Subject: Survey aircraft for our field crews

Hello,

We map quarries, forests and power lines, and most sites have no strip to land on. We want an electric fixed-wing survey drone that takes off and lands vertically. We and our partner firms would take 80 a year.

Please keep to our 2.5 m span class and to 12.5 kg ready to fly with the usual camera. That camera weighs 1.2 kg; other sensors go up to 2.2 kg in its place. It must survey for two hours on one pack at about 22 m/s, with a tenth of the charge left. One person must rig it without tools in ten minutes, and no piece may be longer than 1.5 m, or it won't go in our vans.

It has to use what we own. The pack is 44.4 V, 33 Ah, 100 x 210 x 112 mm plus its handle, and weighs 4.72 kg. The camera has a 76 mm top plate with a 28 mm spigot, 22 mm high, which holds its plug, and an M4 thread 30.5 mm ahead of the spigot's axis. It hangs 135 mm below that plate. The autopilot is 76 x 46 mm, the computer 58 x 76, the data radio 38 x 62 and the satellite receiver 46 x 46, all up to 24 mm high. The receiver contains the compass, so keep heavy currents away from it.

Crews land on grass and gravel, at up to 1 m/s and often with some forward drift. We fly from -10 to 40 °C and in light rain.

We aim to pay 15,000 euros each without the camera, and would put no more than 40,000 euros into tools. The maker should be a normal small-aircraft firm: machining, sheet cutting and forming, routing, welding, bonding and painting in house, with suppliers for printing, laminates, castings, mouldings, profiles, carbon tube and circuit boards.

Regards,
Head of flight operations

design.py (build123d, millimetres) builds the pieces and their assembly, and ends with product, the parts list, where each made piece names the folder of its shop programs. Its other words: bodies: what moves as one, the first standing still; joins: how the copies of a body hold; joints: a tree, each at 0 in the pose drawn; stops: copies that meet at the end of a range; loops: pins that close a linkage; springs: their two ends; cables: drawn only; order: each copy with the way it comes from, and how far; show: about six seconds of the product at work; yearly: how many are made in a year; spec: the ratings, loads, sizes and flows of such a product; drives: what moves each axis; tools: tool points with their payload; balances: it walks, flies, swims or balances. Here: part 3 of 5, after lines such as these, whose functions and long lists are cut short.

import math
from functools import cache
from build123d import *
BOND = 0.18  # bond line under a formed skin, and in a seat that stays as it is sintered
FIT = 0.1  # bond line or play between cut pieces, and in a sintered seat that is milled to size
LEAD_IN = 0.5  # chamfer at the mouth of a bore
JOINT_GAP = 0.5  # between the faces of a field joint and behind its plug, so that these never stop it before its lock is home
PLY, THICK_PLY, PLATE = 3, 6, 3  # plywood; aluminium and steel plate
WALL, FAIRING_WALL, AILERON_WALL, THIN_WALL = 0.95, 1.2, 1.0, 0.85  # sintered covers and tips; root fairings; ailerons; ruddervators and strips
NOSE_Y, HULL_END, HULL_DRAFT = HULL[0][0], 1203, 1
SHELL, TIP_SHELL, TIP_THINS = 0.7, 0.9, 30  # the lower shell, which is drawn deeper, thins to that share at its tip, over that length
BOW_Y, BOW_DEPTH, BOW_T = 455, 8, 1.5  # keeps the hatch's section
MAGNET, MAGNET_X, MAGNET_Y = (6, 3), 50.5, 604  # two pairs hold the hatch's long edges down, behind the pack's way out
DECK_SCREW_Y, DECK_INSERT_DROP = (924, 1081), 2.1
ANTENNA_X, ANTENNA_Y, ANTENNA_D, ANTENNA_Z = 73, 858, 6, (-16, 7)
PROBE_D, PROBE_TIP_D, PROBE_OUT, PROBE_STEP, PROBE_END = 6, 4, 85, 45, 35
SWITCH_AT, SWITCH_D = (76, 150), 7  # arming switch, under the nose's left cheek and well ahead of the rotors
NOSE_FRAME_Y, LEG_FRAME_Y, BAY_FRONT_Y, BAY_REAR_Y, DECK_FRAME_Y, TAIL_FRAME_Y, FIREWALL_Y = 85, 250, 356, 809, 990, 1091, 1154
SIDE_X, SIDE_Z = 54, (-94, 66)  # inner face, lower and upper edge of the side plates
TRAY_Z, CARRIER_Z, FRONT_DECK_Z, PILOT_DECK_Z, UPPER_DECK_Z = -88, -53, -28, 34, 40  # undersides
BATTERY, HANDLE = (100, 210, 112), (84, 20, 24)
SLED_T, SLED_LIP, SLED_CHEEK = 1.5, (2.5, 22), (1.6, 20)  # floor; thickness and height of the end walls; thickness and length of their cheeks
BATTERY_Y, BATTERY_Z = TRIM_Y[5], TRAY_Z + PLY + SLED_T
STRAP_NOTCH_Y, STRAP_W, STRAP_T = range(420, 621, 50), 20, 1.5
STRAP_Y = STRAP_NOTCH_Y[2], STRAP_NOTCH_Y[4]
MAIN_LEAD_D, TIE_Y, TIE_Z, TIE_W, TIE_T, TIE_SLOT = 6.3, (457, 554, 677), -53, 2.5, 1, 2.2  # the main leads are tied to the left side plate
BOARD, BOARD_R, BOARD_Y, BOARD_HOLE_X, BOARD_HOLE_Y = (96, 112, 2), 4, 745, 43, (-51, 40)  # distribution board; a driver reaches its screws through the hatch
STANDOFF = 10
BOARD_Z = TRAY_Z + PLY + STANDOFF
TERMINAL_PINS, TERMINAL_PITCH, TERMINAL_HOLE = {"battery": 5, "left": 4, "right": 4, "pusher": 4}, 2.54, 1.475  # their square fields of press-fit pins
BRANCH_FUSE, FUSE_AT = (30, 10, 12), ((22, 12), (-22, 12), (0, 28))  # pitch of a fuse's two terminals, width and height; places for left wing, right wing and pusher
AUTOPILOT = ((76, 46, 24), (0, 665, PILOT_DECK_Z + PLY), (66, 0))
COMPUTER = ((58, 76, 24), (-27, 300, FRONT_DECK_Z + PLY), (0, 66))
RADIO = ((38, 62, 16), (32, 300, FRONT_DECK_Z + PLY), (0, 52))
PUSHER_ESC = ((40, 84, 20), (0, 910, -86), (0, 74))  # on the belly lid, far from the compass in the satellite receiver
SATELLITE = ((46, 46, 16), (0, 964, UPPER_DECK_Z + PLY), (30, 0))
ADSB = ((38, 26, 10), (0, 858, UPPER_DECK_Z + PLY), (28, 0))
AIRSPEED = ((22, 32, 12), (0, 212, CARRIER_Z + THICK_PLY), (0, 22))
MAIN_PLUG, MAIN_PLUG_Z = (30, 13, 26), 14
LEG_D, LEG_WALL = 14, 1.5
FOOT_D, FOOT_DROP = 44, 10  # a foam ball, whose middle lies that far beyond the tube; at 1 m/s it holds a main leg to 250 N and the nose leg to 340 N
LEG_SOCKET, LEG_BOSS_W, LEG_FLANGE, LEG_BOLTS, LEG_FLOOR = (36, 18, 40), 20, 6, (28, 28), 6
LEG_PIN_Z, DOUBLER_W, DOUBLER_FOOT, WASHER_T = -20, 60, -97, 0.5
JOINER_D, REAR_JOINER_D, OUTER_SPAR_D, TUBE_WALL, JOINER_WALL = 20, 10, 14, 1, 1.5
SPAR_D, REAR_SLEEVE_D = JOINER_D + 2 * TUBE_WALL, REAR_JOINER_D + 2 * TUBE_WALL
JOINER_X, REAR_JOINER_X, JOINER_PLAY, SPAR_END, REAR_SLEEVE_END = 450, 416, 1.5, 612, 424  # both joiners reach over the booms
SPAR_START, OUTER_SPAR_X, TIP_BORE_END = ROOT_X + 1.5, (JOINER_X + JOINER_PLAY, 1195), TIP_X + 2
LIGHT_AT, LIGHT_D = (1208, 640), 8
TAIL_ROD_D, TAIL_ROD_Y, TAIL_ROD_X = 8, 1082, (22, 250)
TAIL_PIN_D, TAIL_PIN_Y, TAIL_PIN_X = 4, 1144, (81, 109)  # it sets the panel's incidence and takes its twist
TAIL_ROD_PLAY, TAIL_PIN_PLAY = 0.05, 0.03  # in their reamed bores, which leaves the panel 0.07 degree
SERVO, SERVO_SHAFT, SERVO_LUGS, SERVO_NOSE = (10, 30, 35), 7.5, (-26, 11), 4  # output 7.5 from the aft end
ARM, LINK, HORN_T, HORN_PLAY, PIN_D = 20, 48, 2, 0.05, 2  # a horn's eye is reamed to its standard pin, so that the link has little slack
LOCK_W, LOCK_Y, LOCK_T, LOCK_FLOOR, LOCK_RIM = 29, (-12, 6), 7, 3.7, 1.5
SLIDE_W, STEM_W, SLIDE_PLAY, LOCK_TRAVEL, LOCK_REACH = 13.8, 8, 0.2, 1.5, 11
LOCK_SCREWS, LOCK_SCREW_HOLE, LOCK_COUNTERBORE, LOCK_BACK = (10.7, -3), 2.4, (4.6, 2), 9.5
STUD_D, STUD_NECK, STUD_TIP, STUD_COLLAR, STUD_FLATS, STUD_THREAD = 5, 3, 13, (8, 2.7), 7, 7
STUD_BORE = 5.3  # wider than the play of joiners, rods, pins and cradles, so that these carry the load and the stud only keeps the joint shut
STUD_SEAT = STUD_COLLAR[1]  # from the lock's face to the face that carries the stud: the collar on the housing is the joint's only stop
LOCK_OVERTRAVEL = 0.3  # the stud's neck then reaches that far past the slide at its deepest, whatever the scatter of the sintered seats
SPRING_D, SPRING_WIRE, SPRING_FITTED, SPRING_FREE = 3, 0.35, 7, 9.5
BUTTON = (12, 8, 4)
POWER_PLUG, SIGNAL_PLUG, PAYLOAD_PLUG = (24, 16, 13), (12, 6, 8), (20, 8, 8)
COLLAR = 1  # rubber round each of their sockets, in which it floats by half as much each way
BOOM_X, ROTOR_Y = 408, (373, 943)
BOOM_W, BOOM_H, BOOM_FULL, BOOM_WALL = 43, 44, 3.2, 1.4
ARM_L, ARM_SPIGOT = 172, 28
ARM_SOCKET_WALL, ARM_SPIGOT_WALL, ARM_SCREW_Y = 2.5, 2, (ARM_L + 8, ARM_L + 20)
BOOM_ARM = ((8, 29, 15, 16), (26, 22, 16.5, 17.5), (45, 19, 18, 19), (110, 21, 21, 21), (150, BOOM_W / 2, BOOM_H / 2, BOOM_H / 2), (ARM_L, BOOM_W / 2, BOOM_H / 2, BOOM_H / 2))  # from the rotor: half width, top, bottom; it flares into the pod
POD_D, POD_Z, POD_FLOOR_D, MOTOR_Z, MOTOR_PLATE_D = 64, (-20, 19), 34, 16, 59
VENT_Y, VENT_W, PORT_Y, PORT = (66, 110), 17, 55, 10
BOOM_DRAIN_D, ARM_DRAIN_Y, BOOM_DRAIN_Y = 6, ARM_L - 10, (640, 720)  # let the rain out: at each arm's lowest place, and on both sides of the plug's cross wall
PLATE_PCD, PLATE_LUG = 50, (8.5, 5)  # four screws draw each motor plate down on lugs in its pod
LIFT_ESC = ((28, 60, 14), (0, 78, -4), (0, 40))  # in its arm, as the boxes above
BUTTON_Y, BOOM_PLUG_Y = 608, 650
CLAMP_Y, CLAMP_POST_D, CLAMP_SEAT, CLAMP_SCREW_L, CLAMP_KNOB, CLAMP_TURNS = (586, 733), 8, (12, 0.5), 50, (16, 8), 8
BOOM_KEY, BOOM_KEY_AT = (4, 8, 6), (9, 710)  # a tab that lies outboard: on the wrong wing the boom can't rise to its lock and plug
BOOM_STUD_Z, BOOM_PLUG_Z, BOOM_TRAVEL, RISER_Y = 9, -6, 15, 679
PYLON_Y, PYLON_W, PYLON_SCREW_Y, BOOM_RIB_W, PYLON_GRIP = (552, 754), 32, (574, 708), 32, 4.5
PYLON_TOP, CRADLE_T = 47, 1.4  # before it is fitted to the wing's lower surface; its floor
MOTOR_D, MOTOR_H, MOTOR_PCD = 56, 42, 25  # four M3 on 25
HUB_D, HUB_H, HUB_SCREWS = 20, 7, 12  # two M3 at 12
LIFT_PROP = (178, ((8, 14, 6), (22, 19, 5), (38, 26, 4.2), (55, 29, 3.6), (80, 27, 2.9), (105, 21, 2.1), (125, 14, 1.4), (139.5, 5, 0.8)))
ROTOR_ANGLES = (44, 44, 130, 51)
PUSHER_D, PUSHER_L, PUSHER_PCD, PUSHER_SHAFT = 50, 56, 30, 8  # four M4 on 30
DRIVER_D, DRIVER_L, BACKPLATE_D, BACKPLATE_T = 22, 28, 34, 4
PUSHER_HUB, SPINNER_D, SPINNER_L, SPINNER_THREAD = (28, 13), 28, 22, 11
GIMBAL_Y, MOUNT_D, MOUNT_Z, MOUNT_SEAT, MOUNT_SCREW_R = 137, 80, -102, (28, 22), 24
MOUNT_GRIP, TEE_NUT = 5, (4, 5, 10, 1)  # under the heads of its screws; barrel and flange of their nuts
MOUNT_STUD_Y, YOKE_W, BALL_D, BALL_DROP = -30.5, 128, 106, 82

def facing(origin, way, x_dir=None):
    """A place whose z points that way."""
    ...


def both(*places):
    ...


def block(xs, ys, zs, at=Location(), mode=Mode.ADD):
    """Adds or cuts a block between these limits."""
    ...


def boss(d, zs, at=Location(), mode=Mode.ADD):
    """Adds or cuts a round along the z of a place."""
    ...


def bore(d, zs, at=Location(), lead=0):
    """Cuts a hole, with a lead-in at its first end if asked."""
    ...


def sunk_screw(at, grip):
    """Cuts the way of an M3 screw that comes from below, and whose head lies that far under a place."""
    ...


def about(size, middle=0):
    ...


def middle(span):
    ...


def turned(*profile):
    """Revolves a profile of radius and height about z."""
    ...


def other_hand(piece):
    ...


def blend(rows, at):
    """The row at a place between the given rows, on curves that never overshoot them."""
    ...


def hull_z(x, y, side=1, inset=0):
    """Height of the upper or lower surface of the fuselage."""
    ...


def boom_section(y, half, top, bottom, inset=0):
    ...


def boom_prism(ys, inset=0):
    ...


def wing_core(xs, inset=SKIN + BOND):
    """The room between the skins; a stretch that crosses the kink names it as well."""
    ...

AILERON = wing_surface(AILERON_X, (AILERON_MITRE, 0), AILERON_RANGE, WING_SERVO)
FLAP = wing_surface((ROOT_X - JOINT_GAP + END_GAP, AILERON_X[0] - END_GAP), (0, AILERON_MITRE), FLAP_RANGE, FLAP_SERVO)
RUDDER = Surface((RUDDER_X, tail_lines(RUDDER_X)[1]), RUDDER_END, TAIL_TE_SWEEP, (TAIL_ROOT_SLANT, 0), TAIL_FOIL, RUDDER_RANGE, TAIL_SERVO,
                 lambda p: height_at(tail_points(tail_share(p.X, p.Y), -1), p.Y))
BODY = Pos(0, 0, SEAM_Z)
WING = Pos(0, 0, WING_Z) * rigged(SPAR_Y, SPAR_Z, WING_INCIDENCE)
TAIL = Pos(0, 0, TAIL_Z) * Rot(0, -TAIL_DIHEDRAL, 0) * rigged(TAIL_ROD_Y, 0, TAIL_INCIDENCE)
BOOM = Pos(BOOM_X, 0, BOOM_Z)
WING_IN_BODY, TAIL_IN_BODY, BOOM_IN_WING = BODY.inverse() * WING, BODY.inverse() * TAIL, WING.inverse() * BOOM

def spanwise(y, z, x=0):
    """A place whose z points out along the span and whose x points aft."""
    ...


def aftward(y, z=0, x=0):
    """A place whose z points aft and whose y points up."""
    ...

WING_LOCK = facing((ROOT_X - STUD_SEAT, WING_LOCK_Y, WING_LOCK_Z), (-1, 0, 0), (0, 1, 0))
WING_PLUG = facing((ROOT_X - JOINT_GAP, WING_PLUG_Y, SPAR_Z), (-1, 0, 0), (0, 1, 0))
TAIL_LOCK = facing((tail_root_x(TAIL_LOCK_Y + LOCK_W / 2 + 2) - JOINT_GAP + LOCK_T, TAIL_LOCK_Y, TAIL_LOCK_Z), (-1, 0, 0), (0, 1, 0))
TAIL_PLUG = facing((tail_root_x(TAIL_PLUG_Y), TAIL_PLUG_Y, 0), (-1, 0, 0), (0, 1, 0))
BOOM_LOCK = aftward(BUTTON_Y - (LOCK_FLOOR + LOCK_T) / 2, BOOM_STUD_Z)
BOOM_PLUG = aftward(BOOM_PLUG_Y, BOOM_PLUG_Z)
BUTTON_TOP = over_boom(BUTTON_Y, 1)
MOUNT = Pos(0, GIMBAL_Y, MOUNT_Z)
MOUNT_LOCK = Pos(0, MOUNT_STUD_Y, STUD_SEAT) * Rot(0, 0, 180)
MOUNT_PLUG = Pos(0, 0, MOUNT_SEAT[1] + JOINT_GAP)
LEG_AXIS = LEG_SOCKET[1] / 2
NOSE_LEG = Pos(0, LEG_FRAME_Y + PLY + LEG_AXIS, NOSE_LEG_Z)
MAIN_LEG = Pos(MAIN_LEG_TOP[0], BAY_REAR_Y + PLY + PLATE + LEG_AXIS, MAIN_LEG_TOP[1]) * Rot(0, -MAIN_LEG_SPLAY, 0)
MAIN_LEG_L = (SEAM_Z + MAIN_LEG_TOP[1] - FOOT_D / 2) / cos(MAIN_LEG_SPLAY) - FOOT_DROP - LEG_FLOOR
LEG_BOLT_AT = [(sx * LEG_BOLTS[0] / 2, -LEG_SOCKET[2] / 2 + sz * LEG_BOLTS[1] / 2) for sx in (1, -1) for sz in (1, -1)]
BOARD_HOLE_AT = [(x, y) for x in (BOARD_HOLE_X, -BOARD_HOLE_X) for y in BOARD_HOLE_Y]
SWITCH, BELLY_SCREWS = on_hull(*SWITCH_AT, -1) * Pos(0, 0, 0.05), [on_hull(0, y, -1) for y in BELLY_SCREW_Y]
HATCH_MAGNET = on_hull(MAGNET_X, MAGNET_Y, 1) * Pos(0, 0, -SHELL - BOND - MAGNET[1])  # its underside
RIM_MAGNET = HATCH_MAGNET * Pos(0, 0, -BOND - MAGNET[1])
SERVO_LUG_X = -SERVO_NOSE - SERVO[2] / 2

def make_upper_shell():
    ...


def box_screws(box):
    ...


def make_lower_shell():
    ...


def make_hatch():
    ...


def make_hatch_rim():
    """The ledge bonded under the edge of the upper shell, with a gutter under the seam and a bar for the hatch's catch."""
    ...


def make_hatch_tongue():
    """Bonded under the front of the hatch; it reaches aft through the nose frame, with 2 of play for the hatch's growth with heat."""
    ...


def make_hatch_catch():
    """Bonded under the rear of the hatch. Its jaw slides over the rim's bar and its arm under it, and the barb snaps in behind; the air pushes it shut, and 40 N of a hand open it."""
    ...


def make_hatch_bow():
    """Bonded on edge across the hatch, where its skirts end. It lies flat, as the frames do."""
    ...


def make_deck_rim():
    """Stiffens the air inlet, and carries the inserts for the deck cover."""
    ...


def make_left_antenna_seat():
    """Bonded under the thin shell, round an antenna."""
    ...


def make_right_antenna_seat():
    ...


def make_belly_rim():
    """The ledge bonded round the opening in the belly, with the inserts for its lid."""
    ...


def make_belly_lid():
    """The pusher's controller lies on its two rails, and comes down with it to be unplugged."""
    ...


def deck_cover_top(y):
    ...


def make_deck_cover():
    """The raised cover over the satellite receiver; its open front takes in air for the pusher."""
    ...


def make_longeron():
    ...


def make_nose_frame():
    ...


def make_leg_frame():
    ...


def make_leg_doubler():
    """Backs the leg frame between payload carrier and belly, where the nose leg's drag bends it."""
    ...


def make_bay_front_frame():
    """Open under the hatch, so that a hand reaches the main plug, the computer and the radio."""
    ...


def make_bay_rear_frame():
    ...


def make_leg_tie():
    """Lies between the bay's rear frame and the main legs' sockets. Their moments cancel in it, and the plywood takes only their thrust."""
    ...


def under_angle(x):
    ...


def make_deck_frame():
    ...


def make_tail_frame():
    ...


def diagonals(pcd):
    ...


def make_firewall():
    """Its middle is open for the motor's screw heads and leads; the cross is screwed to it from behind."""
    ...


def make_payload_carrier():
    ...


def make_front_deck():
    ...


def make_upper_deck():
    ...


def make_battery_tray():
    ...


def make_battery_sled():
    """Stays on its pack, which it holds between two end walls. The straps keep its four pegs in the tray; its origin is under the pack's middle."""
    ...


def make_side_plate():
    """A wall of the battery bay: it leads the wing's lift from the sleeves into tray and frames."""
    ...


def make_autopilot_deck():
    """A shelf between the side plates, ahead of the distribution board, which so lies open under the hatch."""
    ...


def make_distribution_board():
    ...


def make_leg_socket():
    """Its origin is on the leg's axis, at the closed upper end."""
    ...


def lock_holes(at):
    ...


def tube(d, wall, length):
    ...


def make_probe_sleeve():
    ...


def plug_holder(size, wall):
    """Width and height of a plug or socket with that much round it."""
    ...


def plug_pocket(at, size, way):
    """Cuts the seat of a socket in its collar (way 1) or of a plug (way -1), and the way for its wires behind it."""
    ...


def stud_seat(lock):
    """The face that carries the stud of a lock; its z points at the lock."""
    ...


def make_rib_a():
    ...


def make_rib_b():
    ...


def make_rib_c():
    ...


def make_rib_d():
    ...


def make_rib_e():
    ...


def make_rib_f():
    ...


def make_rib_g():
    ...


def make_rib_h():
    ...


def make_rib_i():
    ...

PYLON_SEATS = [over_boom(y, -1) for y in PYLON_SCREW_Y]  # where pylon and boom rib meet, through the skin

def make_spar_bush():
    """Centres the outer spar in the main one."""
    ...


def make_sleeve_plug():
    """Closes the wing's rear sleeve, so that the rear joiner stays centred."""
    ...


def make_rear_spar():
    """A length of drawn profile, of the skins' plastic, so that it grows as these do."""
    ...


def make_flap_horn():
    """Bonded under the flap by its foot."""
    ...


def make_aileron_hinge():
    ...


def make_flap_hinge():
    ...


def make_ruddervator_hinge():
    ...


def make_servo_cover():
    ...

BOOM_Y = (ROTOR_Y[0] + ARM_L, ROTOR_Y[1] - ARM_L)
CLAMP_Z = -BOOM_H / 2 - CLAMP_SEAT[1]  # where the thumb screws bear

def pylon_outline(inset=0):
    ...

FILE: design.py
@cache
def make_left_pylon():
    """The hollow cradle under the wing. The boom goes up over its lugs and aft onto lock and plug, and two screws then clamp it."""
    floor, height = BOOM_H / 2 + FIT, PYLON_TOP - BOOM_H / 2 + 4
    with BuildPart() as room:
        extrude(pylon_outline(WALL), height)
        add(boom_prism(BOOM_Y, -FIT - CRADLE_T), mode=Mode.SUBTRACT)
        for y in PYLON_SCREW_Y:
            boss(11.5, (0, PYLON_TOP), Pos(0, y), Mode.SUBTRACT)
        for y in CLAMP_Y:
            boss(10, (0, floor + 11), Pos(0, y), Mode.SUBTRACT)
            block(about(PYLON_W), about(2, y), (0, PYLON_TOP), mode=Mode.SUBTRACT)
        for ys in zip(PYLON_SCREW_Y, CLAMP_Y):
            block(about(3), ys, (0, PYLON_TOP), mode=Mode.SUBTRACT)
    with BuildPart() as pylon:
        extrude(pylon_outline(), height)
        add(room.part, mode=Mode.SUBTRACT)
        add(BOOM_IN_WING.inverse() * wing_core(about(60, BOOM_X), -0.05), mode=Mode.SUBTRACT)
        add(boom_prism(BOOM_Y, -FIT), mode=Mode.SUBTRACT)
        top = floor + 0.4
        block(about(LOCK_W), (LOCK_Y[0], LOCK_Y[1]), (LOCK_T, LOCK_T + LOCK_BACK), BOOM_LOCK)
        block(about(LOCK_W - 8), (0, top - BOOM_STUD_Z), (LOCK_T, LOCK_T + LOCK_BACK), BOOM_LOCK)
        block(about(LOCK_W), about(POWER_PLUG[1] + 2 * COLLAR + 3), (0, POWER_PLUG[2] + 1.5), BOOM_PLUG)
        block(about(LOCK_W - 8), (0, top - BOOM_PLUG_Z), (0, 3), BOOM_PLUG)
        block(about(3), (0, top - BOOM_PLUG_Z), (0, POWER_PLUG[2] + 1.5), BOOM_PLUG)
        block(about(BOOM_KEY[0], BOOM_KEY_AT[0]), about(BOOM_KEY[1], BOOM_KEY_AT[1]), (floor - BOOM_KEY[2], top))
        lock_holes(BOOM_LOCK)
        plug_pocket(BOOM_PLUG, POWER_PLUG, 1)
        block(about(STEM_W + 0.6), about(PLATE + 0.3, BUTTON_Y), (0, 50), mode=Mode.SUBTRACT)
        block(about(22), about(20, RISER_Y), (0, 50), mode=Mode.SUBTRACT)
        for y, z in zip(PYLON_SCREW_Y, PYLON_SEATS):
            bore(9, (z, 50), Pos(0, y))
            boss(8.4, (z - 2, z), Pos(0, y))
            bore(4.5, (0, 50), Pos(0, y))
            bore(8.2, (0, z - PYLON_GRIP), Pos(0, y))
        for y in CLAMP_Y:
            bore(5, (0, floor + 9), Pos(0, y))  # M4 insert
    return pylon.part


def make_right_pylon():
    return other_hand(make_left_pylon())


@cache
def make_left_boom_centre():
    """The middle of a boom: sockets for the arms, posts for the clamp screws, windows for the pylon's lugs, and cross walls for stud and plug, under which the leads pass."""
    lugs = ((stud_seat(BOOM_LOCK).position.Y, BOOM_LOCK.position.Y + LOCK_T + LOCK_BACK), (BOOM_PLUG_Y - JOINT_GAP, RISER_Y + 6))
    key_y = about(BOOM_KEY[1] + 1, BOOM_KEY_AT[1])
    with BuildPart() as room:
        add(boom_prism(BOOM_Y, ARM_SOCKET_WALL))
        add(boom_prism((BOOM_Y[0] + ARM_SPIGOT, BOOM_Y[1] - ARM_SPIGOT), BOOM_WALL))
        block((-30, 30), (-7, 30), (-2.5, 0), stud_seat(BOOM_LOCK), Mode.SUBTRACT)
        boss(10, (-11, 0), stud_seat(BOOM_LOCK), Mode.SUBTRACT)
        for y in CLAMP_Y:
            boss(CLAMP_POST_D, about(BOOM_H), Pos(0, y), Mode.SUBTRACT)
        block((-30, 30), (4, 40), (-3, -JOINT_GAP), BOOM_PLUG, Mode.SUBTRACT)
        block(about(POWER_PLUG[0] + 4), (-30, 0), (-3, -JOINT_GAP), BOOM_PLUG, Mode.SUBTRACT)
        block(*plug_holder(POWER_PLUG, 2), (-POWER_PLUG[2] - 1.8, -JOINT_GAP), BOOM_PLUG, Mode.SUBTRACT)
    with BuildPart() as centre:
        add(boom_prism(BOOM_Y))
        add(room.part, mode=Mode.SUBTRACT)
        for front, back in lugs:
            block(about(LOCK_W + 0.6), (front, back + BOOM_TRAVEL), (BOOM_STUD_Z, 30), mode=Mode.SUBTRACT)
        block(about(BOOM_KEY[0] + 1, BOOM_KEY_AT[0]), (key_y[0], key_y[1] + BOOM_TRAVEL), (BOOM_STUD_Z, 30), mode=Mode.SUBTRACT)
        bore(5, (-9.5, 0), stud_seat(BOOM_LOCK))  # M4 insert
        for y in CLAMP_Y:
            boss(CLAMP_SEAT[0], (CLAMP_Z, 1 - BOOM_H / 2), Pos(0, y))
            bore(4.5, (CLAMP_Z, BOOM_H), Pos(0, y), lead=LEAD_IN)
        plug_pocket(BOOM_PLUG, POWER_PLUG, -1)
        for y in ARM_SCREW_Y:
            bore(3.4, (-30, 0), Pos(0, ROTOR_Y[0] + y))
            bore(3.4, (-30, 0), Pos(0, ROTOR_Y[1] - y))
        for y in BOOM_DRAIN_Y:
            bore(BOOM_DRAIN_D, about(4 * BOOM_WALL, -BOOM_H / 2), Pos(0, y))
    return centre.part


def make_right_boom_centre():
    return other_hand(make_left_boom_centre())


def arm_form(ys, inset):
    stations = [ys[0] + (ys[1] - ys[0]) * k / 9 for k in range(10)]
    return Solid.make_loft([boom_section(y, *blend(BOOM_ARM, y), inset) for y in stations])

def pod_form(inset):
    """The round motor pod, flat below."""
    with BuildPart() as pod:
        with BuildSketch(Plane.XZ) as profile:
            with Locations((0, POD_Z[0] + inset)):
                Rectangle(POD_D / 2 - inset, POD_Z[1] - POD_Z[0] - inset, align=Align.MIN)
            fillet(profile.vertices().group_by(Axis.Y)[0].sort_by(Axis.X)[-1], 12 - inset)
        revolve(axis=Axis.Z)
    return pod.part


SPIGOT_DROP = FIT - 0.03  # the spigot lies on the floor of its socket, where the screws draw it; both are milled, with 0.2 of play each way
ARM_INSERT_Z = ARM_SOCKET_WALL + FIT - BOOM_H / 2 - SPIGOT_DROP


def spigot_section(y, inset=0):
    return Pos(0, 0, -SPIGOT_DROP) * boom_section(y, BOOM_W / 2, BOOM_H / 2, BOOM_H / 2, ARM_SOCKET_WALL + FIT + inset)


def make_boom_arm():
    """One of four arms, from the rotor's axis to its spigot in the boom's middle. Its controller goes in through the spigot, onto two posts."""
    spigot, plate_z, end = ARM_SOCKET_WALL + FIT, MOTOR_Z - PLATE, ARM_L + ARM_SPIGOT
    with BuildPart() as room:
        add(arm_form((BOOM_ARM[0][0], ARM_L - 4), BOOM_WALL))
        add(pod_form(BOOM_WALL))
        block((-40, 40), (-40, 40), (plate_z - 2, 30), mode=Mode.SUBTRACT)
        add(boom_prism((ARM_L - 5, end), spigot + ARM_SPIGOT_WALL))
        for x, y, z in box_screws(LIFT_ESC):
            boss(9.5, (-30, z), Pos(x, y), Mode.SUBTRACT)
        for y in ARM_SCREW_Y:
            boss(8, (-30, ARM_INSERT_Z + 8), Pos(0, y), Mode.SUBTRACT)
    with BuildPart() as arm:
        add(pod_form(0))
        fillet(arm.edges().group_by(Axis.Z)[-1], 1)
        add(arm_form((BOOM_ARM[0][0], ARM_L), 0))
        add(Solid.make_loft([spigot_section(y, lead) for y, lead in ((ARM_L - 1, 0), (end - 1.5, 0), (end, LEAD_IN))], ruled=True))
        add(room.part, mode=Mode.SUBTRACT)
        bore(MOTOR_PLATE_D + 2 * FIT, (plate_z, 30))
        bore(MOTOR_PLATE_D - 7, (0, 30))
        bore(POD_FLOOR_D, (POD_Z[0], 0))  # for the cooling air
        with BuildSketch(Plane.XY.offset(plate_z)), PolarLocations(PLATE_PCD / 2 + 1, 4, 45):
            SlotCenterToCenter(2, PLATE_LUG[0])
        extrude(amount=-PLATE_LUG[1])
        for x, y in diagonals(PLATE_PCD):
            sunk_screw(Pos(x, y, plate_z), PLATE_LUG[1])
        for x, y, z in box_screws(LIFT_ESC):
            sunk_screw(Pos(x, y, z), PLY)
        for y in ARM_SCREW_Y:
            bore(4, (-30, 0), Pos(0, y))  # M3 insert
        bore(BOOM_DRAIN_D, about(4 * BOOM_WALL, -BOOM_H / 2), Pos(0, ARM_DRAIN_Y))
        block(about(4), (-MOTOR_PLATE_D / 2 - 1, -MOTOR_PLATE_D / 2 + 2), (plate_z - 1, MOTOR_Z))  # clocks the motor plate
        with BuildSketch(Plane.XY.offset(8)):
            with BuildLine():
                Line((-VENT_W / 2, VENT_Y[0]), (VENT_W / 2, VENT_Y[0]))
                Line((-0.8, VENT_Y[1]), (0.8, VENT_Y[1]))
                for side in (1, -1):
                    ThreePointArc((side * VENT_W / 2, VENT_Y[0]), (side * VENT_W * 0.38, middle(VENT_Y)), (side * 0.8, VENT_Y[1]))
            make_face()
            with Locations((0, PORT_Y)):
                RectangleRounded(PORT, PORT + 1, 3)
        extrude(amount=20, dir=(0, 0, 1), mode=Mode.SUBTRACT)
    return arm.part


def make_motor_plate():
    with BuildPart() as plate:
        with BuildSketch():
            Circle(MOTOR_PLATE_D / 2)
            Circle(6, mode=Mode.SUBTRACT)
            with PolarLocations(MOTOR_PCD / 2, 4, 45):  # motor base: four M3 on 25
                Circle(1.7, mode=Mode.SUBTRACT)
            with PolarLocations(PLATE_PCD / 2, 4, 45):  # M3
                Circle(1.5, mode=Mode.SUBTRACT)
            with PolarLocations(20.5, 3, 0, 270):
                SlotOverall(18, 10, rotation=90, mode=Mode.SUBTRACT)
            with Locations((0, -MOTOR_PLATE_D / 2)):
                Rectangle(4.4, 4.4, mode=Mode.SUBTRACT)
        extrude(amount=PLATE)
    return plate.part


def make_propeller_clamp():
    with BuildPart() as clamp:
        with BuildSketch():
            Circle(HUB_D / 2)
            Circle(2.1, mode=Mode.SUBTRACT)
            with GridLocations(HUB_SCREWS, 1, 2, 1):  # propeller hub: two M3 at 12
                Circle(1.6, mode=Mode.SUBTRACT)
        extrude(amount=1.5)
    return clamp.part


BACKPLATE_BORE = PUSHER_SHAFT + 0.05
BACKPLATE = ((DRIVER_D / 2 - 0.5, 0), (DRIVER_D / 2, 0.5), (DRIVER_D / 2, DRIVER_L - BACKPLATE_T - 3), (BACKPLATE_D / 2, DRIVER_L - BACKPLATE_T),
             (BACKPLATE_D / 2, DRIVER_L - 0.5), (BACKPLATE_D / 2 - 0.5, DRIVER_L))


def make_backplate():
    """Carries the pusher's torque from the motor's nose to the propeller, by the spinner's clamp."""
    with BuildPart() as plate:
        turned((BACKPLATE_BORE / 2, 0), *BACKPLATE, (BACKPLATE_BORE / 2, DRIVER_L))
    return plate.part


SPINNER_NOSE, SPINNER_ARC, SPINNER_BAR = 2.5, 20, (4, 17)  # radius of the flat tip and of the flank; tommy hole and its height
SPINNER_LAND, SPINNER_BORE, SPINNER_SPOT = 5, (6.8, 13), (5, 5)  # spot faces for the tommy hole: diameter, and distance from the axis


def make_spinner():
    """The pusher's nut: M8, tightened by a tommy bar."""
    with BuildPart() as spinner:
        with BuildSketch(Plane.XZ):
            with BuildLine():
                Polyline((SPINNER_NOSE, SPINNER_L), (0, SPINNER_L), (0, SPINNER_BORE[1]), (SPINNER_BORE[0] / 2, SPINNER_BORE[1]), (SPINNER_BORE[0] / 2, SPINNER_THREAD),
                         (PUSHER_SHAFT / 2, SPINNER_THREAD), (PUSHER_SHAFT / 2, 0), (SPINNER_D / 2, 0), (SPINNER_D / 2, SPINNER_LAND))
                RadiusArc((SPINNER_D / 2, SPINNER_LAND), (SPINNER_NOSE, SPINNER_L), -SPINNER_ARC)
            make_face()
        revolve(axis=Axis.Z)
        bore(SPINNER_BAR[0], (-20, 20), spanwise(0, SPINNER_BAR[1]))
        for place in both(spanwise(0, SPINNER_BAR[1])):
            bore(SPINNER_SPOT[0], (SPINNER_SPOT[1], 20), place)
    return spinner.part


# ---------------------------------------------------------------- quick lock

LOCK_POCKET_Y = (LOCK_Y[0] + LOCK_RIM, LOCK_Y[1] - LOCK_RIM)
SLIDE_Z = (LOCK_FLOOR + LOCK_T - PLATE) / 2
BOOM_REACH = BUTTON_TOP - 1.2 - BOOM_STUD_Z


def lock_outline():
    with BuildSketch() as sketch, Locations((0, middle(LOCK_Y))):
        RectangleRounded(LOCK_W, LOCK_Y[1] - LOCK_Y[0], 2)
    return sketch.sketch


def slide_room():
    with BuildSketch() as sketch, Locations((0, middle(LOCK_POCKET_Y))):
        RectangleRounded(SLIDE_W + 2 * SLIDE_PLAY, LOCK_POCKET_Y[1] - LOCK_POCKET_Y[0], 1.6)
    return sketch.sketch


def make_lock_housing():
    with BuildPart() as housing:
        extrude(lock_outline(), LOCK_T)
        with BuildSketch(Plane.XY.offset(LOCK_FLOOR)):
            add(slide_room())
            with Locations((0, LOCK_Y[1])):
                Rectangle(STEM_W + 2 * SLIDE_PLAY, 4 * LOCK_RIM)
        extrude(amount=LOCK_T, mode=Mode.SUBTRACT)
        bore(STUD_BORE, (0, LOCK_T), lead=LEAD_IN)
        for x in (LOCK_SCREWS[0], -LOCK_SCREWS[0]):
            bore(LOCK_SCREW_HOLE, (0, LOCK_T), Pos(x, LOCK_SCREWS[1]))
            bore(LOCK_COUNTERBORE[0], (0, LOCK_COUNTERBORE[1]), Pos(x, LOCK_SCREWS[1]))
    return housing.part


def lock_slide(reach):
    """The spring holds the lower edge of its eye in the stud's neck; its shoulders and feet are its two stops."""
    feet, eye = LOCK_POCKET_Y[0] + LOCK_TRAVEL, (-STUD_NECK / 2 - 0.05, STUD_D / 2 + LOCK_TRAVEL + 0.3)
    with BuildPart() as slide:
        with BuildSketch():
            with Locations((0, middle((feet, LOCK_POCKET_Y[1])))):
                RectangleRounded(SLIDE_W, LOCK_POCKET_Y[1] - feet, 1.6)
            with Locations((0, reach / 2)):
                RectangleRounded(STEM_W, reach, 1)
            with Locations((0, middle(eye))):
                SlotOverall(eye[1] - eye[0], STUD_D + 0.4, rotation=90, mode=Mode.SUBTRACT)
            with Locations((0, LOCK_POCKET_Y[0])):
                Rectangle(SPRING_D + 0.6, 2 * SPRING_FITTED, mode=Mode.SUBTRACT)
        extrude(amount=PLATE)
    return slide.part


def make_lock_slide():
    return lock_slide(LOCK_REACH)


def make_boom_lock_slide():
    return lock_slide(BOOM_REACH)


def make_lock_button():
    with BuildPart() as button:
        with BuildSketch():
            RectangleRounded(BUTTON[0], BUTTON[1], 1.5)
        extrude(amount=-BUTTON[2])
        block(about(STEM_W + 2 * BOND), about(PLATE + 2 * BOND), (-BUTTON[2], -1.2), mode=Mode.SUBTRACT)
    return button.part


def make_lock_spring():
    return tube(SPRING_D, SPRING_WIRE, SPRING_FITTED)


STUD_SHANK, STUD_RELIEF, STUD_POINT, STUD_LAND = STUD_D - 0.05, (3, 1.4), 1.6, 1.5
STUD_GROOVE = (LOCK_FLOOR - FIT, LOCK_T + LOCK_OVERTRAVEL)


def make_lock_stud():
    """M4 behind the collar; the cone pushes the slide aside, which then drops into the neck."""
    r, neck, collar, end = STUD_SHANK / 2, STUD_NECK / 2, STUD_COLLAR[0] / 2, -STUD_SEAT - STUD_THREAD
    relief, (low, high) = (STUD_RELIEF[0] / 2, -STUD_SEAT - STUD_RELIEF[1]), STUD_GROOVE
    with BuildPart() as stud:
        turned((0, end), (1.5, end), (2, end + 0.5), (2, relief[1]), relief, (relief[0], -STUD_SEAT), (collar, -STUD_SEAT), (collar, 0), (r, 0),
               (r, low), (neck, low), (neck, high), (r, high), (r, high + STUD_LAND), (STUD_POINT / 2, STUD_TIP), (0, STUD_TIP))
        block(about(STUD_FLATS), (-5, 5), (end, STUD_TIP), mode=Mode.INTERSECT)
    return stud.part


# ---------------------------------------------------------------- bought parts


def screw(d, length, head_d, head_h, kind):
    """A cap, button head or pan head screw; a tapping screw has a point."""
    r, h = d / 2, head_d / 2
    tip = [(0.1 * d, -length), (r, 0.8 * d - length)] if kind == "tapping" else [(0.38 * d, -length), (r, 0.12 * d - length)]
    crown = {"cap": [(h, 0.9 * head_h), (0.9 * h, head_h)], "button": [(h, 0.15 * head_h), (0.85 * h, 0.55 * head_h), (0.42 * h, head_h)]}.get(kind, [(h, 0.58 * head_h), (0.67 * h, head_h)])
    with BuildPart() as part:
        turned((0, -length), *tip, (r, 0), (h, 0), *crown, (0, head_h))
        with BuildSketch(Plane.XY.offset(head_h)):
            if kind == "tapping":
                Rectangle(d, 0.22 * d)
                Rectangle(0.22 * d, d)
            else:
                RegularPolygon(d * (0.48 if kind == "cap" else 0.37), 6)
        extrude(amount=-0.55 * head_h, mode=Mode.SUBTRACT)
    return part.part


def insert(d, length):
    with BuildPart() as part:
        turned((d / 2, 0), (d / 2 + 0.5, 0), (d / 2 + 0.5, -length), (d / 2, -length))
    return part.part


def rod(d, zs):
    with BuildPart() as part:
        boss(d, zs)
        chamfer(part.edges().filter_by(GeomType.CIRCLE), d / 10)
    return part.part


def make_magnet():
    with BuildPart() as part:
        boss(MAGNET[0], (0, MAGNET[1]))
        chamfer(part.edges().filter_by(GeomType.CIRCLE), 0.2)
    return part.part


def nut(d, flats, height):
    with BuildPart() as part:
        with BuildSketch():
            RegularPolygon(flats / 2, 6, major_radius=False)
        extrude(amount=height)
        bore(d, (0, height))
    return part.part


def make_thumb_screw():
    """M4, with a fluted knob."""
    (d, height), length = CLAMP_KNOB, CLAMP_SCREW_L
    with BuildPart() as part:
        turned((0, -length), (1.5, -length), (2, 0.5 - length), (2, 0), (CLAMP_SEAT[0] / 2, 0), (d / 2, 2), (d / 2, height - 1), (d / 2 - 1, height), (0, height))
        with BuildSketch(), PolarLocations(d / 2 + 0.8, 8):
            Circle(1.8)
        extrude(amount=height, mode=Mode.SUBTRACT)
    return part.part


def make_tee_nut():
    barrel, length, flange, thick = TEE_NUT
    with BuildPart() as part:
        turned((1.5, -length), (barrel / 2, -length), (barrel / 2, 0), (flange / 2, 0), (flange / 2, thick), (1.5, thick))
    return part.part


def outrunner_stator(base_d, pcd, screw_d, tube_top, pack_d, pack_z):
    """Base, bearing tube and the toothed lamination pack."""
    with BuildPart() as stator:
        turned((8.5, 0), (base_d / 2, 0), (base_d / 2, 3), (pcd / 2 + screw_d, 6), (10.5, 6), (10.5, tube_top), (8.5, tube_top))
        with PolarLocations(pcd / 2, 4, 45):
            Cylinder(screw_d / 2, 12, mode=Mode.SUBTRACT)
        with BuildSketch(Plane.XY.offset(pack_z[0])):
            Circle(pack_d / 2 - 11)
            with PolarLocations(pack_d / 2 - 6.5, 12):
                Rectangle(11, 3)
            with PolarLocations(pack_d / 2 - 0.9, 12):
                Rectangle(1, pack_d / 5.5)
            Circle(8.5, mode=Mode.SUBTRACT)
        extrude(amount=pack_z[1] - pack_z[0])
    return stator.part


def outrunner_winding(pack_d, pack_z):
    """A coil round each tooth, joined by the ring of their leads."""
    with BuildPart() as coil:
        with BuildSketch(spanwise(0, middle(pack_z), pack_d / 2 - 6.2)):
            RectangleRounded(7, pack_z[1] - pack_z[0] + 6, 3)
            Rectangle(3, pack_z[1] - pack_z[0], mode=Mode.SUBTRACT)
        extrude(amount=4, both=True)
    with BuildPart() as winding:
        turned((pack_d / 2 - 11, pack_z[1] + 0.5), (pack_d / 2 - 9, pack_z[1] + 0.5), (pack_d / 2 - 9, pack_z[1] + 2), (pack_d / 2 - 11, pack_z[1] + 2))
        with PolarLocations(0, 12):
            add(coil.part)
    return winding.part


LIFT_PACK, LIFT_BEARINGS = (49, (11, 28)), (1, 28)
PUSHER_PACK, PUSHER_BEARINGS = (44, (11, 39)), (1, 39)


def make_lift_bell():
    """Magnet ring, open spoked top, propeller seat and shaft."""
    r = MOTOR_D / 2
    with BuildPart() as bell:
        turned((r - 3, 8), (r, 8), (r, 34), (r - 2, 36.5), (HUB_D / 2, 39), (HUB_D / 2, MOTOR_H), (2, MOTOR_H), (2, MOTOR_H + HUB_H + 2), (0, MOTOR_H + HUB_H + 2),
               (0, 0.3), (4, 0.3), (4, 0.9), (3, 0.9), (3, 33.2), (4, 33.2), (4, 34.5), (r - 3, 33))
        with BuildSketch(Plane.XY.offset(32)):
            Circle(r - 3.5)
            Circle(HUB_D / 2 + 1.5, mode=Mode.SUBTRACT)
            with PolarLocations(r / 2, 6, 15):
                Rectangle(r, 4.5, mode=Mode.SUBTRACT)
        extrude(amount=10, mode=Mode.SUBTRACT)
        for x in about(HUB_SCREWS):
            bore(3, (MOTOR_H - 6, MOTOR_H), Pos(x, 0))
    return bell.part


PUSHER_SHAFT_END = PUSHER_L + DRIVER_L + PUSHER_HUB[1] + SPINNER_THREAD - 2


def make_pusher_bell():
    r, shaft = PUSHER_D / 2, PUSHER_SHAFT / 2
    with BuildPart() as bell:
        turned((r - 2.6, 8), (r, 8), (r, 46), (19, PUSHER_L - 2), (DRIVER_D / 2, PUSHER_L), (shaft, PUSHER_L), (shaft, PUSHER_SHAFT_END), (0, PUSHER_SHAFT_END),
               (0, 0.3), (5, 0.3), (5, 0.9), (shaft, 0.9), (shaft, 44.2), (5, 44.2), (5, 49), (17, 49), (r - 2.6, 44))
        with BuildSketch(Plane.XY.offset(45)), PolarLocations(16.5, 6):
            Circle(3.5)
        extrude(amount=12, mode=Mode.SUBTRACT)
    return bell.part


def propeller(blade, hub, bore_d, screws=0, rake=2):
    """Two twisted blades along x, which pull along z when they turn clockwise."""
    pitch, rows = blade
    sections = []
    for r in (rows[0][0] + (rows[-1][0] - rows[0][0]) * k / 13 for k in range(14)):
        chord, thick = blend(rows, r)
        twist = min(math.degrees(math.atan(pitch / (2 * math.pi * r))), 1.1 * r)
        place = Pos(r, 0, hub[1] / 2 + rake * r / rows[-1][0]) * Rot(-twist, 0, -90)
        sections.append(place * Wire([Edge.make_ellipse(chord / 2, thick / 2, Plane.XZ)]))
    with BuildPart() as prop:
        boss(hub[0], (0, hub[1]))
        with PolarLocations(0, 2):
            add(Solid.make_loft(sections))
        bore(bore_d + FIT / 2, (0, hub[1]))
        for x in about(screws) if screws else ():
            bore(3.2, (0, hub[1]), Pos(x, 0))
    return prop.part


def cased(box, fins=0):
    """A bought unit in its case, with sockets or cooling fins, and two M3 holes below if it has a pitch."""
    (w, length, h), _, pitch = box
    with BuildPart() as case:
        with BuildSketch():
            RectangleRounded(w, length, 3)
        extrude(amount=h)
        if fins:
            with BuildSketch(Plane.XY.offset(h)), GridLocations(w / (fins + 1), 1, fins, 1):
                Rectangle(w / (fins + 1) - 1.4, length)
            extrude(amount=-3, mode=Mode.SUBTRACT)
        else:
            with Locations((0, -length / 2, h / 2), (0, length / 2, h / 2)), GridLocations(13, 1, max(int(w // 15), 1), 1):
                Box(10, 2, 4.5, mode=Mode.SUBTRACT)
            with Locations((-w / 2, 0, h / 2), (w / 2, 0, h / 2)), GridLocations(1, 11, 1, max(int(length // 14), 1)):
                Box(2, 9, 4.5, mode=Mode.SUBTRACT)
        for x, y in zip(*map(about, pitch)):
            bore(3, (0, 6.5), Pos(x, y))
    return case.part


def make_battery():
    """The pack, with its carrying handle across its middle."""
    with BuildPart() as battery:
        Box(*BATTERY, align=(Align.CENTER, Align.CENTER, Align.MIN))
        fillet(battery.edges().filter_by(Axis.Y), 4)
        with BuildSketch(Plane.XZ), Locations((0, BATTERY[2])):
            RectangleRounded(HANDLE[0], 2 * HANDLE[2], 12)
            RectangleRounded(HANDLE[0] - 4, 2 * HANDLE[2] - 4, 10, mode=Mode.SUBTRACT)
        extrude(amount=HANDLE[1] / 2, both=True)
    return battery.part


def make_branch_fuse():
    """A strip fuse bolted on two terminals, whose pins are pressed into the distribution board."""
    pitch, width, height = BRANCH_FUSE
    with BuildPart() as fuse:
        block(about(pitch + width), about(width), (6, 8.5))
        for x in about(pitch):
            block(about(width, x), about(width), (0, 6))
            boss(8, (6, height), Pos(x, 0))
        with BuildSketch(), Locations(*((x, 0) for x in about(pitch))), GridLocations(TERMINAL_PITCH, TERMINAL_PITCH, 4, 4):
            Circle(TERMINAL_HOLE / 2)
        extrude(amount=-BOARD[2])
    return fuse.part


def make_strap():
    """Round pack, sled and tray, on whose underside its origin lies."""
    height = PLY + SLED_T + BATTERY[2]
    with BuildPart() as strap:
        with BuildSketch(Plane.XZ), Locations((0, height / 2)):
            RectangleRounded(BATTERY[0] + 2 * STRAP_T, height + 2 * STRAP_T, 2)
            Rectangle(BATTERY[0], height, mode=Mode.SUBTRACT)
        extrude(amount=STRAP_W / 2, both=True)
    return strap.part


def make_cable_tie():
    """Round the two main leads and through the side plate, on whose inner face its origin lies."""
    w, h = PLY + MAIN_LEAD_D, 2 * MAIN_LEAD_D
    with BuildPart() as tie:
        with BuildSketch(Plane.XZ), Locations((w / 2, 0)):
            RectangleRounded(w + 2 * TIE_T, h + 2 * TIE_T, TIE_T)
            Rectangle(w, h, mode=Mode.SUBTRACT)
        extrude(amount=TIE_W / 2, both=True)
        block((w, w + 4), about(TIE_W + 2), about(4.5))
    return tie.part


def plug_nose(size, grow=0):
    """The keyed shroud of a plug: two of its corners are cut off."""
    with BuildSketch() as sketch:
        Rectangle(size[0] - 3 + 2 * grow, size[1] - 2.6 + 2 * grow)
        chamfer(sketch.vertices().group_by(Axis.Y)[-1], size[1] / 6)
    return sketch.sketch


def plug_reach(size):
    return min(size[2] - 4, 13)


def plug_shroud(size):
    with BuildPart() as part:
        extrude(Pos(0, 0, -JOINT_GAP) * plug_nose(size), plug_reach(size) + JOINT_GAP)
        chamfer(part.edges().group_by(Axis.Z)[-1], LEAD_IN)
    return part.part


def plug(size):
    with BuildPart() as part:
        block(*plug_holder(size, 0), (-size[2] - JOINT_GAP, -JOINT_GAP))
        add(plug_shroud(size))
    return part.part


def socket(size):
    with BuildPart() as part:
        block(*plug_holder(size, 0), (0, size[2]))
        extrude(plug_nose(size, FIT / 2), plug_reach(size) + JOINT_GAP, mode=Mode.SUBTRACT)
        loft([plug_nose(size, FIT / 2 + LEAD_IN), Pos(0, 0, 1) * plug_nose(size, FIT / 2)], ruled=True, mode=Mode.SUBTRACT)
    return part.part


def collar(size):
    """The rubber in which a socket floats, so that it finds its plug and carries none of the joint's load."""
    with BuildPart() as part:
        block(*plug_holder(size, COLLAR), (0, size[2]))
        block(*plug_holder(size, 0), (0, size[2]), mode=Mode.SUBTRACT)
    return part.part


def make_servo_case():
    """A flat wing servo; its shaft is the z axis."""
    with BuildPart() as case:
        block(about(SERVO[0]), (SERVO_SHAFT - SERVO[1], SERVO_SHAFT), (-SERVO_NOSE - SERVO[2], -SERVO_NOSE))
        fillet(case.edges().filter_by(Axis.Z), 1)
        block(about(2), (SERVO_LUGS[0] - 3.5, SERVO_LUGS[1] + 3.5), about(9, SERVO_LUG_X))
        for y in SERVO_LUGS:
            bore(2.4, about(4), spanwise(y, SERVO_LUG_X))
        bore(5.95, (-SERVO_NOSE - 6, 0))
    return case.part


def make_servo_output():
    """The 25-tooth spline with the servo's own arm and screw."""
    with BuildPart() as output:
        turned((0, -SERVO_NOSE - 5.9), (2.95, -SERVO_NOSE - 5.9), (2.95, 0.3 - SERVO_NOSE), (4.4, 0.3 - SERVO_NOSE), (4.4, 1), (2.4, 1), (2, 2.8), (0, 2.8))
        with BuildSketch():
            Polygon((-3.6, 0), (-2.5, -ARM), (2.5, -ARM), (3.6, 0), align=None)
            with Locations((0, -ARM)):
                Circle(2.5)
                Circle((PIN_D + FIT / 2) / 2, mode=Mode.SUBTRACT)
        extrude(amount=HORN_T / 2, both=True)
    return output.part


CLEVIS_L, CLEVIS_THREAD = 17, 7


def make_clevis():
    """Its pin lies along x, and its M2 thread along z."""
    with BuildPart() as clevis:
        with BuildSketch(Plane.YZ), Locations((0, 4)):
            SlotOverall(13, 5, rotation=90)
        extrude(amount=3, both=True)
        boss(4.4, (9, CLEVIS_L))
        block(about(HORN_T + 0.3), (-3, 3), (-3, 8), mode=Mode.SUBTRACT)
        bore(PIN_D - 0.02, about(8), spanwise(0, 0))  # the pin is pressed in
        bore(2, (CLEVIS_L - CLEVIS_THREAD, CLEVIS_L))
    return clevis.part


def leg_tube(length):
    """Cut and cross-drilled by the tube's supplier."""
    with BuildPart() as leg:
        add(tube(LEG_D - 0.02, LEG_WALL, length))
        bore(3.2, about(LEG_D), spanwise(0, -LEG_PIN_Z - LEG_FLOOR))
    return leg.part


def make_foot():
    """A foam ball on a cup; its origin is the end of the leg."""
    with BuildPart() as foot:
        with Locations((0, 0, -FOOT_DROP)):
            Sphere(FOOT_D / 2)
        add(Solid.make_cone(LEG_D / 2 + 6, LEG_D / 2 + 1.5, 22))
        bore(LEG_D, (0, 22))
    return foot.part


def make_probe():
    with BuildPart() as probe:
        r, tip, step, end = PROBE_D / 2 - 0.03, PROBE_TIP_D / 2, PROBE_OUT - PROBE_STEP, PROBE_OUT + PROBE_END
        turned((0.6, 0), (1, 0), (tip, 4), (tip, step - 3), (r, step), (r, end), (0.6, end))
    return probe.part


def make_antenna():
    with BuildPart() as antenna:
        boss(ANTENNA_D - FIT, ANTENNA_Z)
        fillet(antenna.edges().sort_by(Axis.Z)[-1], 2)
    return antenna.part


def make_light():
    with BuildPart() as light:
        boss(LIGHT_D, (-3.5, 5))
        fillet(light.edges().sort_by(Axis.Z)[0], 2.5)
    return light.part


def make_arming_switch():
    """A lit push button that goes in from outside."""
    with BuildPart() as switch:
        turned((0, -14), (SWITCH_D / 2, -14), (SWITCH_D / 2, 0), (5, 0), (4.5, 1.5), (2.5, 1.5), (2.5, 3), (0, 3))
    return switch.part


def make_gimbal_base():
    """Spigot, damped top plate and pan motor of the camera; its origin is the face that meets the mount."""
    with BuildPart() as base:
        turned((0, -18), (27, -18), (30, -10), (MOUNT_D / 2 - 2, -9), (MOUNT_D / 2 - 2, 0), (MOUNT_SEAT[0] / 2, 0), (MOUNT_SEAT[0] / 2, MOUNT_SEAT[1] - 1), (MOUNT_SEAT[0] / 2 - 1, MOUNT_SEAT[1]), (0, MOUNT_SEAT[1]))
        bore(4, (-8, 0), Pos(0, MOUNT_STUD_Y))
        bore(20.05, (-18, -6))
        add(MOUNT_PLUG * plug_shroud(PAYLOAD_PLUG))
    return base.part


def make_gimbal_yoke():
    with BuildPart() as yoke:
        with BuildSketch(Plane.YZ):
            with Locations((0, -BALL_DROP)):
                Circle(36)
            Polygon((-20, -18.3), (-34, -BALL_DROP + 10), (34, -BALL_DROP + 10), (20, -18.3), align=None)
        extrude(amount=YOKE_W / 2, both=True)
        with BuildSketch(Plane.XZ), Locations((0, -18)):
            RectangleRounded(YOKE_W + 0.2, 160, 22, align=(Align.CENTER, Align.MAX))
        extrude(amount=40, both=True, mode=Mode.INTERSECT)
        block(about(BALL_D - 13), (-50, 50), (-150, -BALL_DROP + BALL_D / 2 + 1.5), mode=Mode.SUBTRACT)
        boss(20, (-19, -6.1))
        bore(16.05, about(YOKE_W - 12), spanwise(0, -BALL_DROP))
    return yoke.part


def make_gimbal_ball():
    """The camera head, with a day lens and a thermal lens; its origin is on the tilt axis."""
    with BuildPart() as ball:
        Sphere(BALL_D / 2, rotation=(0, 90, 0))
        block(about(BALL_D - 14), (-BALL_D / 2 + 11, BALL_D), about(BALL_D + 2), mode=Mode.INTERSECT)
        boss(16, about(YOKE_W - 12.2), spanwise(0, 0))
        for x, z, d in ((-9, 0, 32), (19, 0, 16)):
            bore(d, (0, 3), aftward(-BALL_D / 2 + 11, z, x), lead=1)
    return ball.part


# ---------------------------------------------------------------- places of the copies: left before right


def on_both(frame, *places):
    return both(*(frame * place for place in places or [Location()]))


def upright(y):
    """The place of a frame, whose front face is at that station."""
    return BODY * Plane.XZ.offset(-y).location


def upward(x, y, z):
    """The place of a screw that goes in from below."""
    return Pos(x, y, z) * Rot(180, 0, 0)


SURFACES = ((WING, AILERON), (TAIL, RUDDER), (WING, FLAP))
BOXES = {"Autopilot": AUTOPILOT, "Computer": COMPUTER, "Radio": RADIO, "Pusher controller": PUSHER_ESC, "Satellite receiver": SATELLITE, "ADS-B receiver": ADSB}
LEGS = [BODY * NOSE_LEG, *on_both(BODY, MAIN_LEG)]
ARMS = on_both(BOOM, Pos(0, ROTOR_Y[0]), Pos(0, ROTOR_Y[1]) * Rot(0, 0, 180))
MOTORS = [arm * Pos(0, 0, MOTOR_Z) for arm in ARMS]
ROTORS = [Pos(motor.position) * Rot(0, 0, angle) for motor, angle in zip(MOTORS, ROTOR_ANGLES)]
HANDS = (1, -1, -1, 1)  # diagonal rotors turn the same way
PUSHER_Y = FIREWALL_Y + 2 * PLATE
PUSHER = BODY * aftward(PUSHER_Y)
PAYLOAD = BODY * MOUNT
LOCKS = [*on_both(WING, WING_LOCK), *on_both(TAIL, TAIL_LOCK), PAYLOAD * MOUNT_LOCK, *on_both(BOOM, BOOM_LOCK)]
CLAMPS = on_both(BOOM, *(Pos(0, y) for y in CLAMP_Y))
POWER_PLUGS = on_both(WING, WING_PLUG) + on_both(BOOM, BOOM_PLUG)
SIGNAL_PLUGS = on_both(TAIL, TAIL_PLUG)
MAIN_SOCKET = BODY * facing((0, BAY_FRONT_Y - MAIN_PLUG[1] / 2, MAIN_PLUG_Z), (0, 0, -1), (1, 0, 0))
BAYS = [frame * surface.bay for frame, surface in SURFACES]
LINKS = [frame * surface.link for frame, surface in SURFACES]
SERVO_TURN = facing((0, 0, 0), (1, 0, 0), (0, 0, -1))  # from a bay's frame to the servo's
CLEVIS_AT = (aftward(0), facing((0, LINK, 0), (0, -1, 0), (1, 0, 0)))
PUSHROD = LINK - 2 * (CLEVIS_L - CLEVIS_THREAD + 1)
TAIL_ROD_L, MAIN_SPAR_L = TAIL_ROD_X[1] - TAIL_ROD_X[0], SPAR_END - SPAR_START
LEG_BOLTS_IN = [leg * facing((x, -LEG_AXIS - THICK_PLY, z), (0, -1, 0)) for leg in LEGS for x, z in LEG_BOLT_AT]
WASHER_BOLTS = [place for place in LEG_BOLTS_IN if not under_angle(place.position.X)]

if __name__ == "__main__":
    cap_m3x6, cap_m3x8, cap_m3x12, cap_m4x8 = *(screw(3, length, 5.5, 3, "cap") for length in (6, 8, 12)), screw(4, 8, 7, 4, "cap")
    button_m3x6, button_m3x8, button_m3x12, button_m3x14 = (screw(3, length, 5.7, 1.65, "button") for length in (6, 8, 12, 14))
    button_m4x12, washer_m3, tee_nut = screw(4, 12, 7.6, 2.2, "button"), tube(7, 1.9, WASHER_T), make_tee_nut()
    short_tapping, long_tapping = screw(2.2, 6.5, 4.2, 1.83, "tapping"), screw(2.2, 13, 4.2, 1.83, "tapping")
    longeron, side_plate, leg_socket, foot, probe, antenna, strap = make_longeron(), make_side_plate(), make_leg_socket(), make_foot(), make_probe(), make_antenna(), make_strap()
    ribs = [make() for make in (make_rib_a, make_rib_b, make_rib_c, make_rib_d, make_rib_e, make_rib_f, make_rib_g, make_rib_h, make_rib_i)]
    main_leg, standoff, cable_tie, branch_fuse = leg_tube(MAIN_LEG_L), nut(3, 5.5, STANDOFF), make_cable_tie(), make_branch_fuse()
    spar, outer_spar = tube(SPAR_D, TUBE_WALL, MAIN_SPAR_L), tube(OUTER_SPAR_D, TUBE_WALL, OUTER_SPAR_X[1] - OUTER_SPAR_X[0])
    rear_sleeve, tail_rod = tube(REAR_SLEEVE_D, TUBE_WALL, REAR_SLEEVE_END - SPAR_START), tube(TAIL_ROD_D - TAIL_ROD_PLAY, 1.5, TAIL_ROD_L)
    tail_pin, magnet = rod(TAIL_PIN_D - TAIL_PIN_PLAY, TAIL_PIN_X), make_magnet()
    bush, sleeve_plug, rear_spar, light, flap_horn, thumb_screw = make_spar_bush(), make_sleeve_plug(), make_rear_spar(), make_light(), make_flap_horn(), make_thumb_screw()
    aileron_hinge, flap_hinge, ruddervator_hinge = make_aileron_hinge(), make_flap_hinge(), make_ruddervator_hinge()
    servo_case, servo_output, servo_cover, clevis = make_servo_case(), make_servo_output(), make_servo_cover(), make_clevis()
    pushrod, link_pin, clevis_nut = rod(2, (-PUSHROD, 0)), rod(PIN_D, (0, 6)), nut(2, 4, 1.6)
    boom_arm, motor_plate, prop_clamp = make_boom_arm(), make_motor_plate(), make_propeller_clamp()
    lift_stator, lift_winding, lift_bell = outrunner_stator(46, MOTOR_PCD, 3, 33, *LIFT_PACK), outrunner_winding(*LIFT_PACK), make_lift_bell()

    lift_bearing, pusher_bearing, lift_esc = tube(17, 5.48, 5), tube(17, 4.48, 5), cased(LIFT_ESC, fins=5)
    clockwise = propeller(LIFT_PROP, (HUB_D, HUB_H), 4, HUB_SCREWS)
    anticlockwise = other_hand(clockwise)
    housing, slide, long_slide, button, spring, stud = make_lock_housing(), make_lock_slide(), make_boom_lock_slide(), make_lock_button(), make_lock_spring(), make_lock_stud()
    power_plug, power_socket, signal_plug, signal_socket = plug(POWER_PLUG), socket(POWER_PLUG), plug(SIGNAL_PLUG), socket(SIGNAL_PLUG)
    power_collar, signal_collar, insert_m3, insert_m4 = collar(POWER_PLUG), collar(SIGNAL_PLUG), insert(3, 5), insert(4, 8)

    assembly = Compound(children=[
        BODY * make_upper_shell(),  # Upper shell-1
        BODY * make_lower_shell(),  # Lower shell-1
        BODY * make_hatch(),  # Hatch-1
        BODY * make_hatch_rim(),  # Hatch rim-1
        BODY * make_hatch_tongue(),  # Hatch tongue-1
        BODY * make_hatch_catch(),  # Hatch catch-1
        upright(BOW_Y) * make_hatch_bow(),  # Hatch bow-1
        *[place * magnet for place in on_both(BODY, HATCH_MAGNET)],  # Hatch magnet
        *[place * magnet for place in on_both(BODY, RIM_MAGNET)],  # Rim magnet
        BODY * make_deck_rim(),  # Deck rim-1
        BODY * make_deck_cover(),  # Deck cover-1
        *[BODY * Pos(0, y, deck_cover_top(y) - 2.5) * button_m3x14 for y in DECK_SCREW_Y],  # Deck screw
        *[BODY * Pos(0, y, hull_z(0, y) - DECK_INSERT_DROP) * insert_m3 for y in DECK_SCREW_Y],  # Small insert
        BODY * make_belly_rim(),  # Belly rim-1
        BODY * make_belly_lid(),  # Belly lid-1
        *[BODY * place * Pos(0, 0, -SHELL - BOND - 0.03) * insert_m3 for place in BELLY_SCREWS],  # Belly insert
        *[BODY * place * button_m3x8 for place in BELLY_SCREWS],  # Belly screw
        *[BODY * turn * longeron for turn in (Location(), Rot(0, 180, 0))],  # Longeron
        upright(NOSE_FRAME_Y) * make_nose_frame(),  # Nose frame-1
        upright(LEG_FRAME_Y) * make_leg_frame(),  # Leg frame-1
        upright(LEG_FRAME_Y - PLY) * make_leg_doubler(),  # Leg doubler-1
        upright(BAY_FRONT_Y) * make_bay_front_frame(),  # Bay front frame-1
        upright(BAY_REAR_Y) * make_bay_rear_frame(),  # Bay rear frame-1
        upright(BAY_REAR_Y + PLY) * make_leg_tie(),  # Leg tie-1
        upright(DECK_FRAME_Y) * make_deck_frame(),  # Deck frame-1
        upright(TAIL_FRAME_Y) * make_tail_frame(),  # Tail frame-1
        upright(FIREWALL_Y) * make_firewall(),  # Firewall-1
        *[place * side_plate for place in on_both(BODY, Pos(SIDE_X + PLY / 2, 0))],  # Side plate
        BODY * Pos(0, 0, TRAY_Z) * make_battery_tray(),  # Battery tray-1
        BODY * Pos(0, 0, CARRIER_Z) * make_payload_carrier(),  # Payload carrier-1
        BODY * Pos(0, 0, FRONT_DECK_Z) * make_front_deck(),  # Front deck-1
        BODY * Pos(0, 0, UPPER_DECK_Z) * make_upper_deck(),  # Upper deck-1
        BODY * Pos(0, 0, PILOT_DECK_Z) * make_autopilot_deck(),  # Autopilot deck-1
        BODY * Pos(0, BOARD_Y, BOARD_Z) * make_distribution_board(),  # Distribution board-1
        *[BODY * Pos(x, BOARD_Y + y, BOARD_Z + BOARD[2]) * branch_fuse for x, y in FUSE_AT],  # Branch fuse
        *[BODY * Pos(x, BOARD_Y + y, TRAY_Z + PLY) * standoff for x, y in BOARD_HOLE_AT],  # Standoff
        *[BODY * upward(x, BOARD_Y + y, TRAY_Z) * button_m3x8 for x, y in BOARD_HOLE_AT],  # Tray screw
        *[BODY * Pos(x, BOARD_Y + y, BOARD_Z + BOARD[2]) * button_m3x6 for x, y in BOARD_HOLE_AT],  # Board screw
        BODY * Pos(AUTOPILOT[1]) * cased(AUTOPILOT),  # Autopilot-1
        BODY * Pos(COMPUTER[1]) * cased(COMPUTER, fins=11),  # Computer-1
        BODY * Pos(RADIO[1]) * cased(RADIO),  # Radio-1
        BODY * Pos(PUSHER_ESC[1]) * cased(PUSHER_ESC, fins=8),  # Pusher controller-1
        BODY * Pos(SATELLITE[1]) * cased(SATELLITE),  # Satellite receiver-1
        BODY * Pos(ADSB[1]) * cased(ADSB),  # ADS-B receiver-1
        BODY * Pos(AIRSPEED[1]) * cased(AIRSPEED),  # Airspeed sensor-1
        *[BODY * upward(x, y, z - PLY) * button_m3x8 for box in BOXES.values() for x, y, z in box_screws(box)],  # Case screw
        *[BODY * upward(x, y, CARRIER_Z) * button_m3x12 for x, y, _ in box_screws(AIRSPEED)],  # Sensor screw
        BODY * Pos(0, BATTERY_Y, BATTERY_Z) * make_battery(),  # Battery-1
        BODY * Pos(0, BATTERY_Y, BATTERY_Z) * make_battery_sled(),  # Battery sled-1
        *[BODY * Pos(0, y, TRAY_Z) * strap for y in STRAP_Y],  # Battery strap
        *[BODY * Pos(SIDE_X, y, TIE_Z) * cable_tie for y in TIE_Y],  # Cable tie
        MAIN_SOCKET * socket(MAIN_PLUG),  # Main socket-1
        MAIN_SOCKET * plug(MAIN_PLUG),  # Main plug-1
        BODY * SWITCH * make_arming_switch(),  # Arming switch-1
        *[place * antenna for place in on_both(BODY, Pos(ANTENNA_X, ANTENNA_Y, hull_z(ANTENNA_X, ANTENNA_Y)))],  # Antenna
        BODY * make_left_antenna_seat(),  # Left antenna seat-1
        BODY * make_right_antenna_seat(),  # Right antenna seat-1
        BODY * aftward(NOSE_Y) * make_probe_sleeve(),  # Probe sleeve-1
        BODY * aftward(-PROBE_OUT) * probe,  # Pitot probe-1
        *[leg * leg_socket for leg in LEGS],  # Leg socket
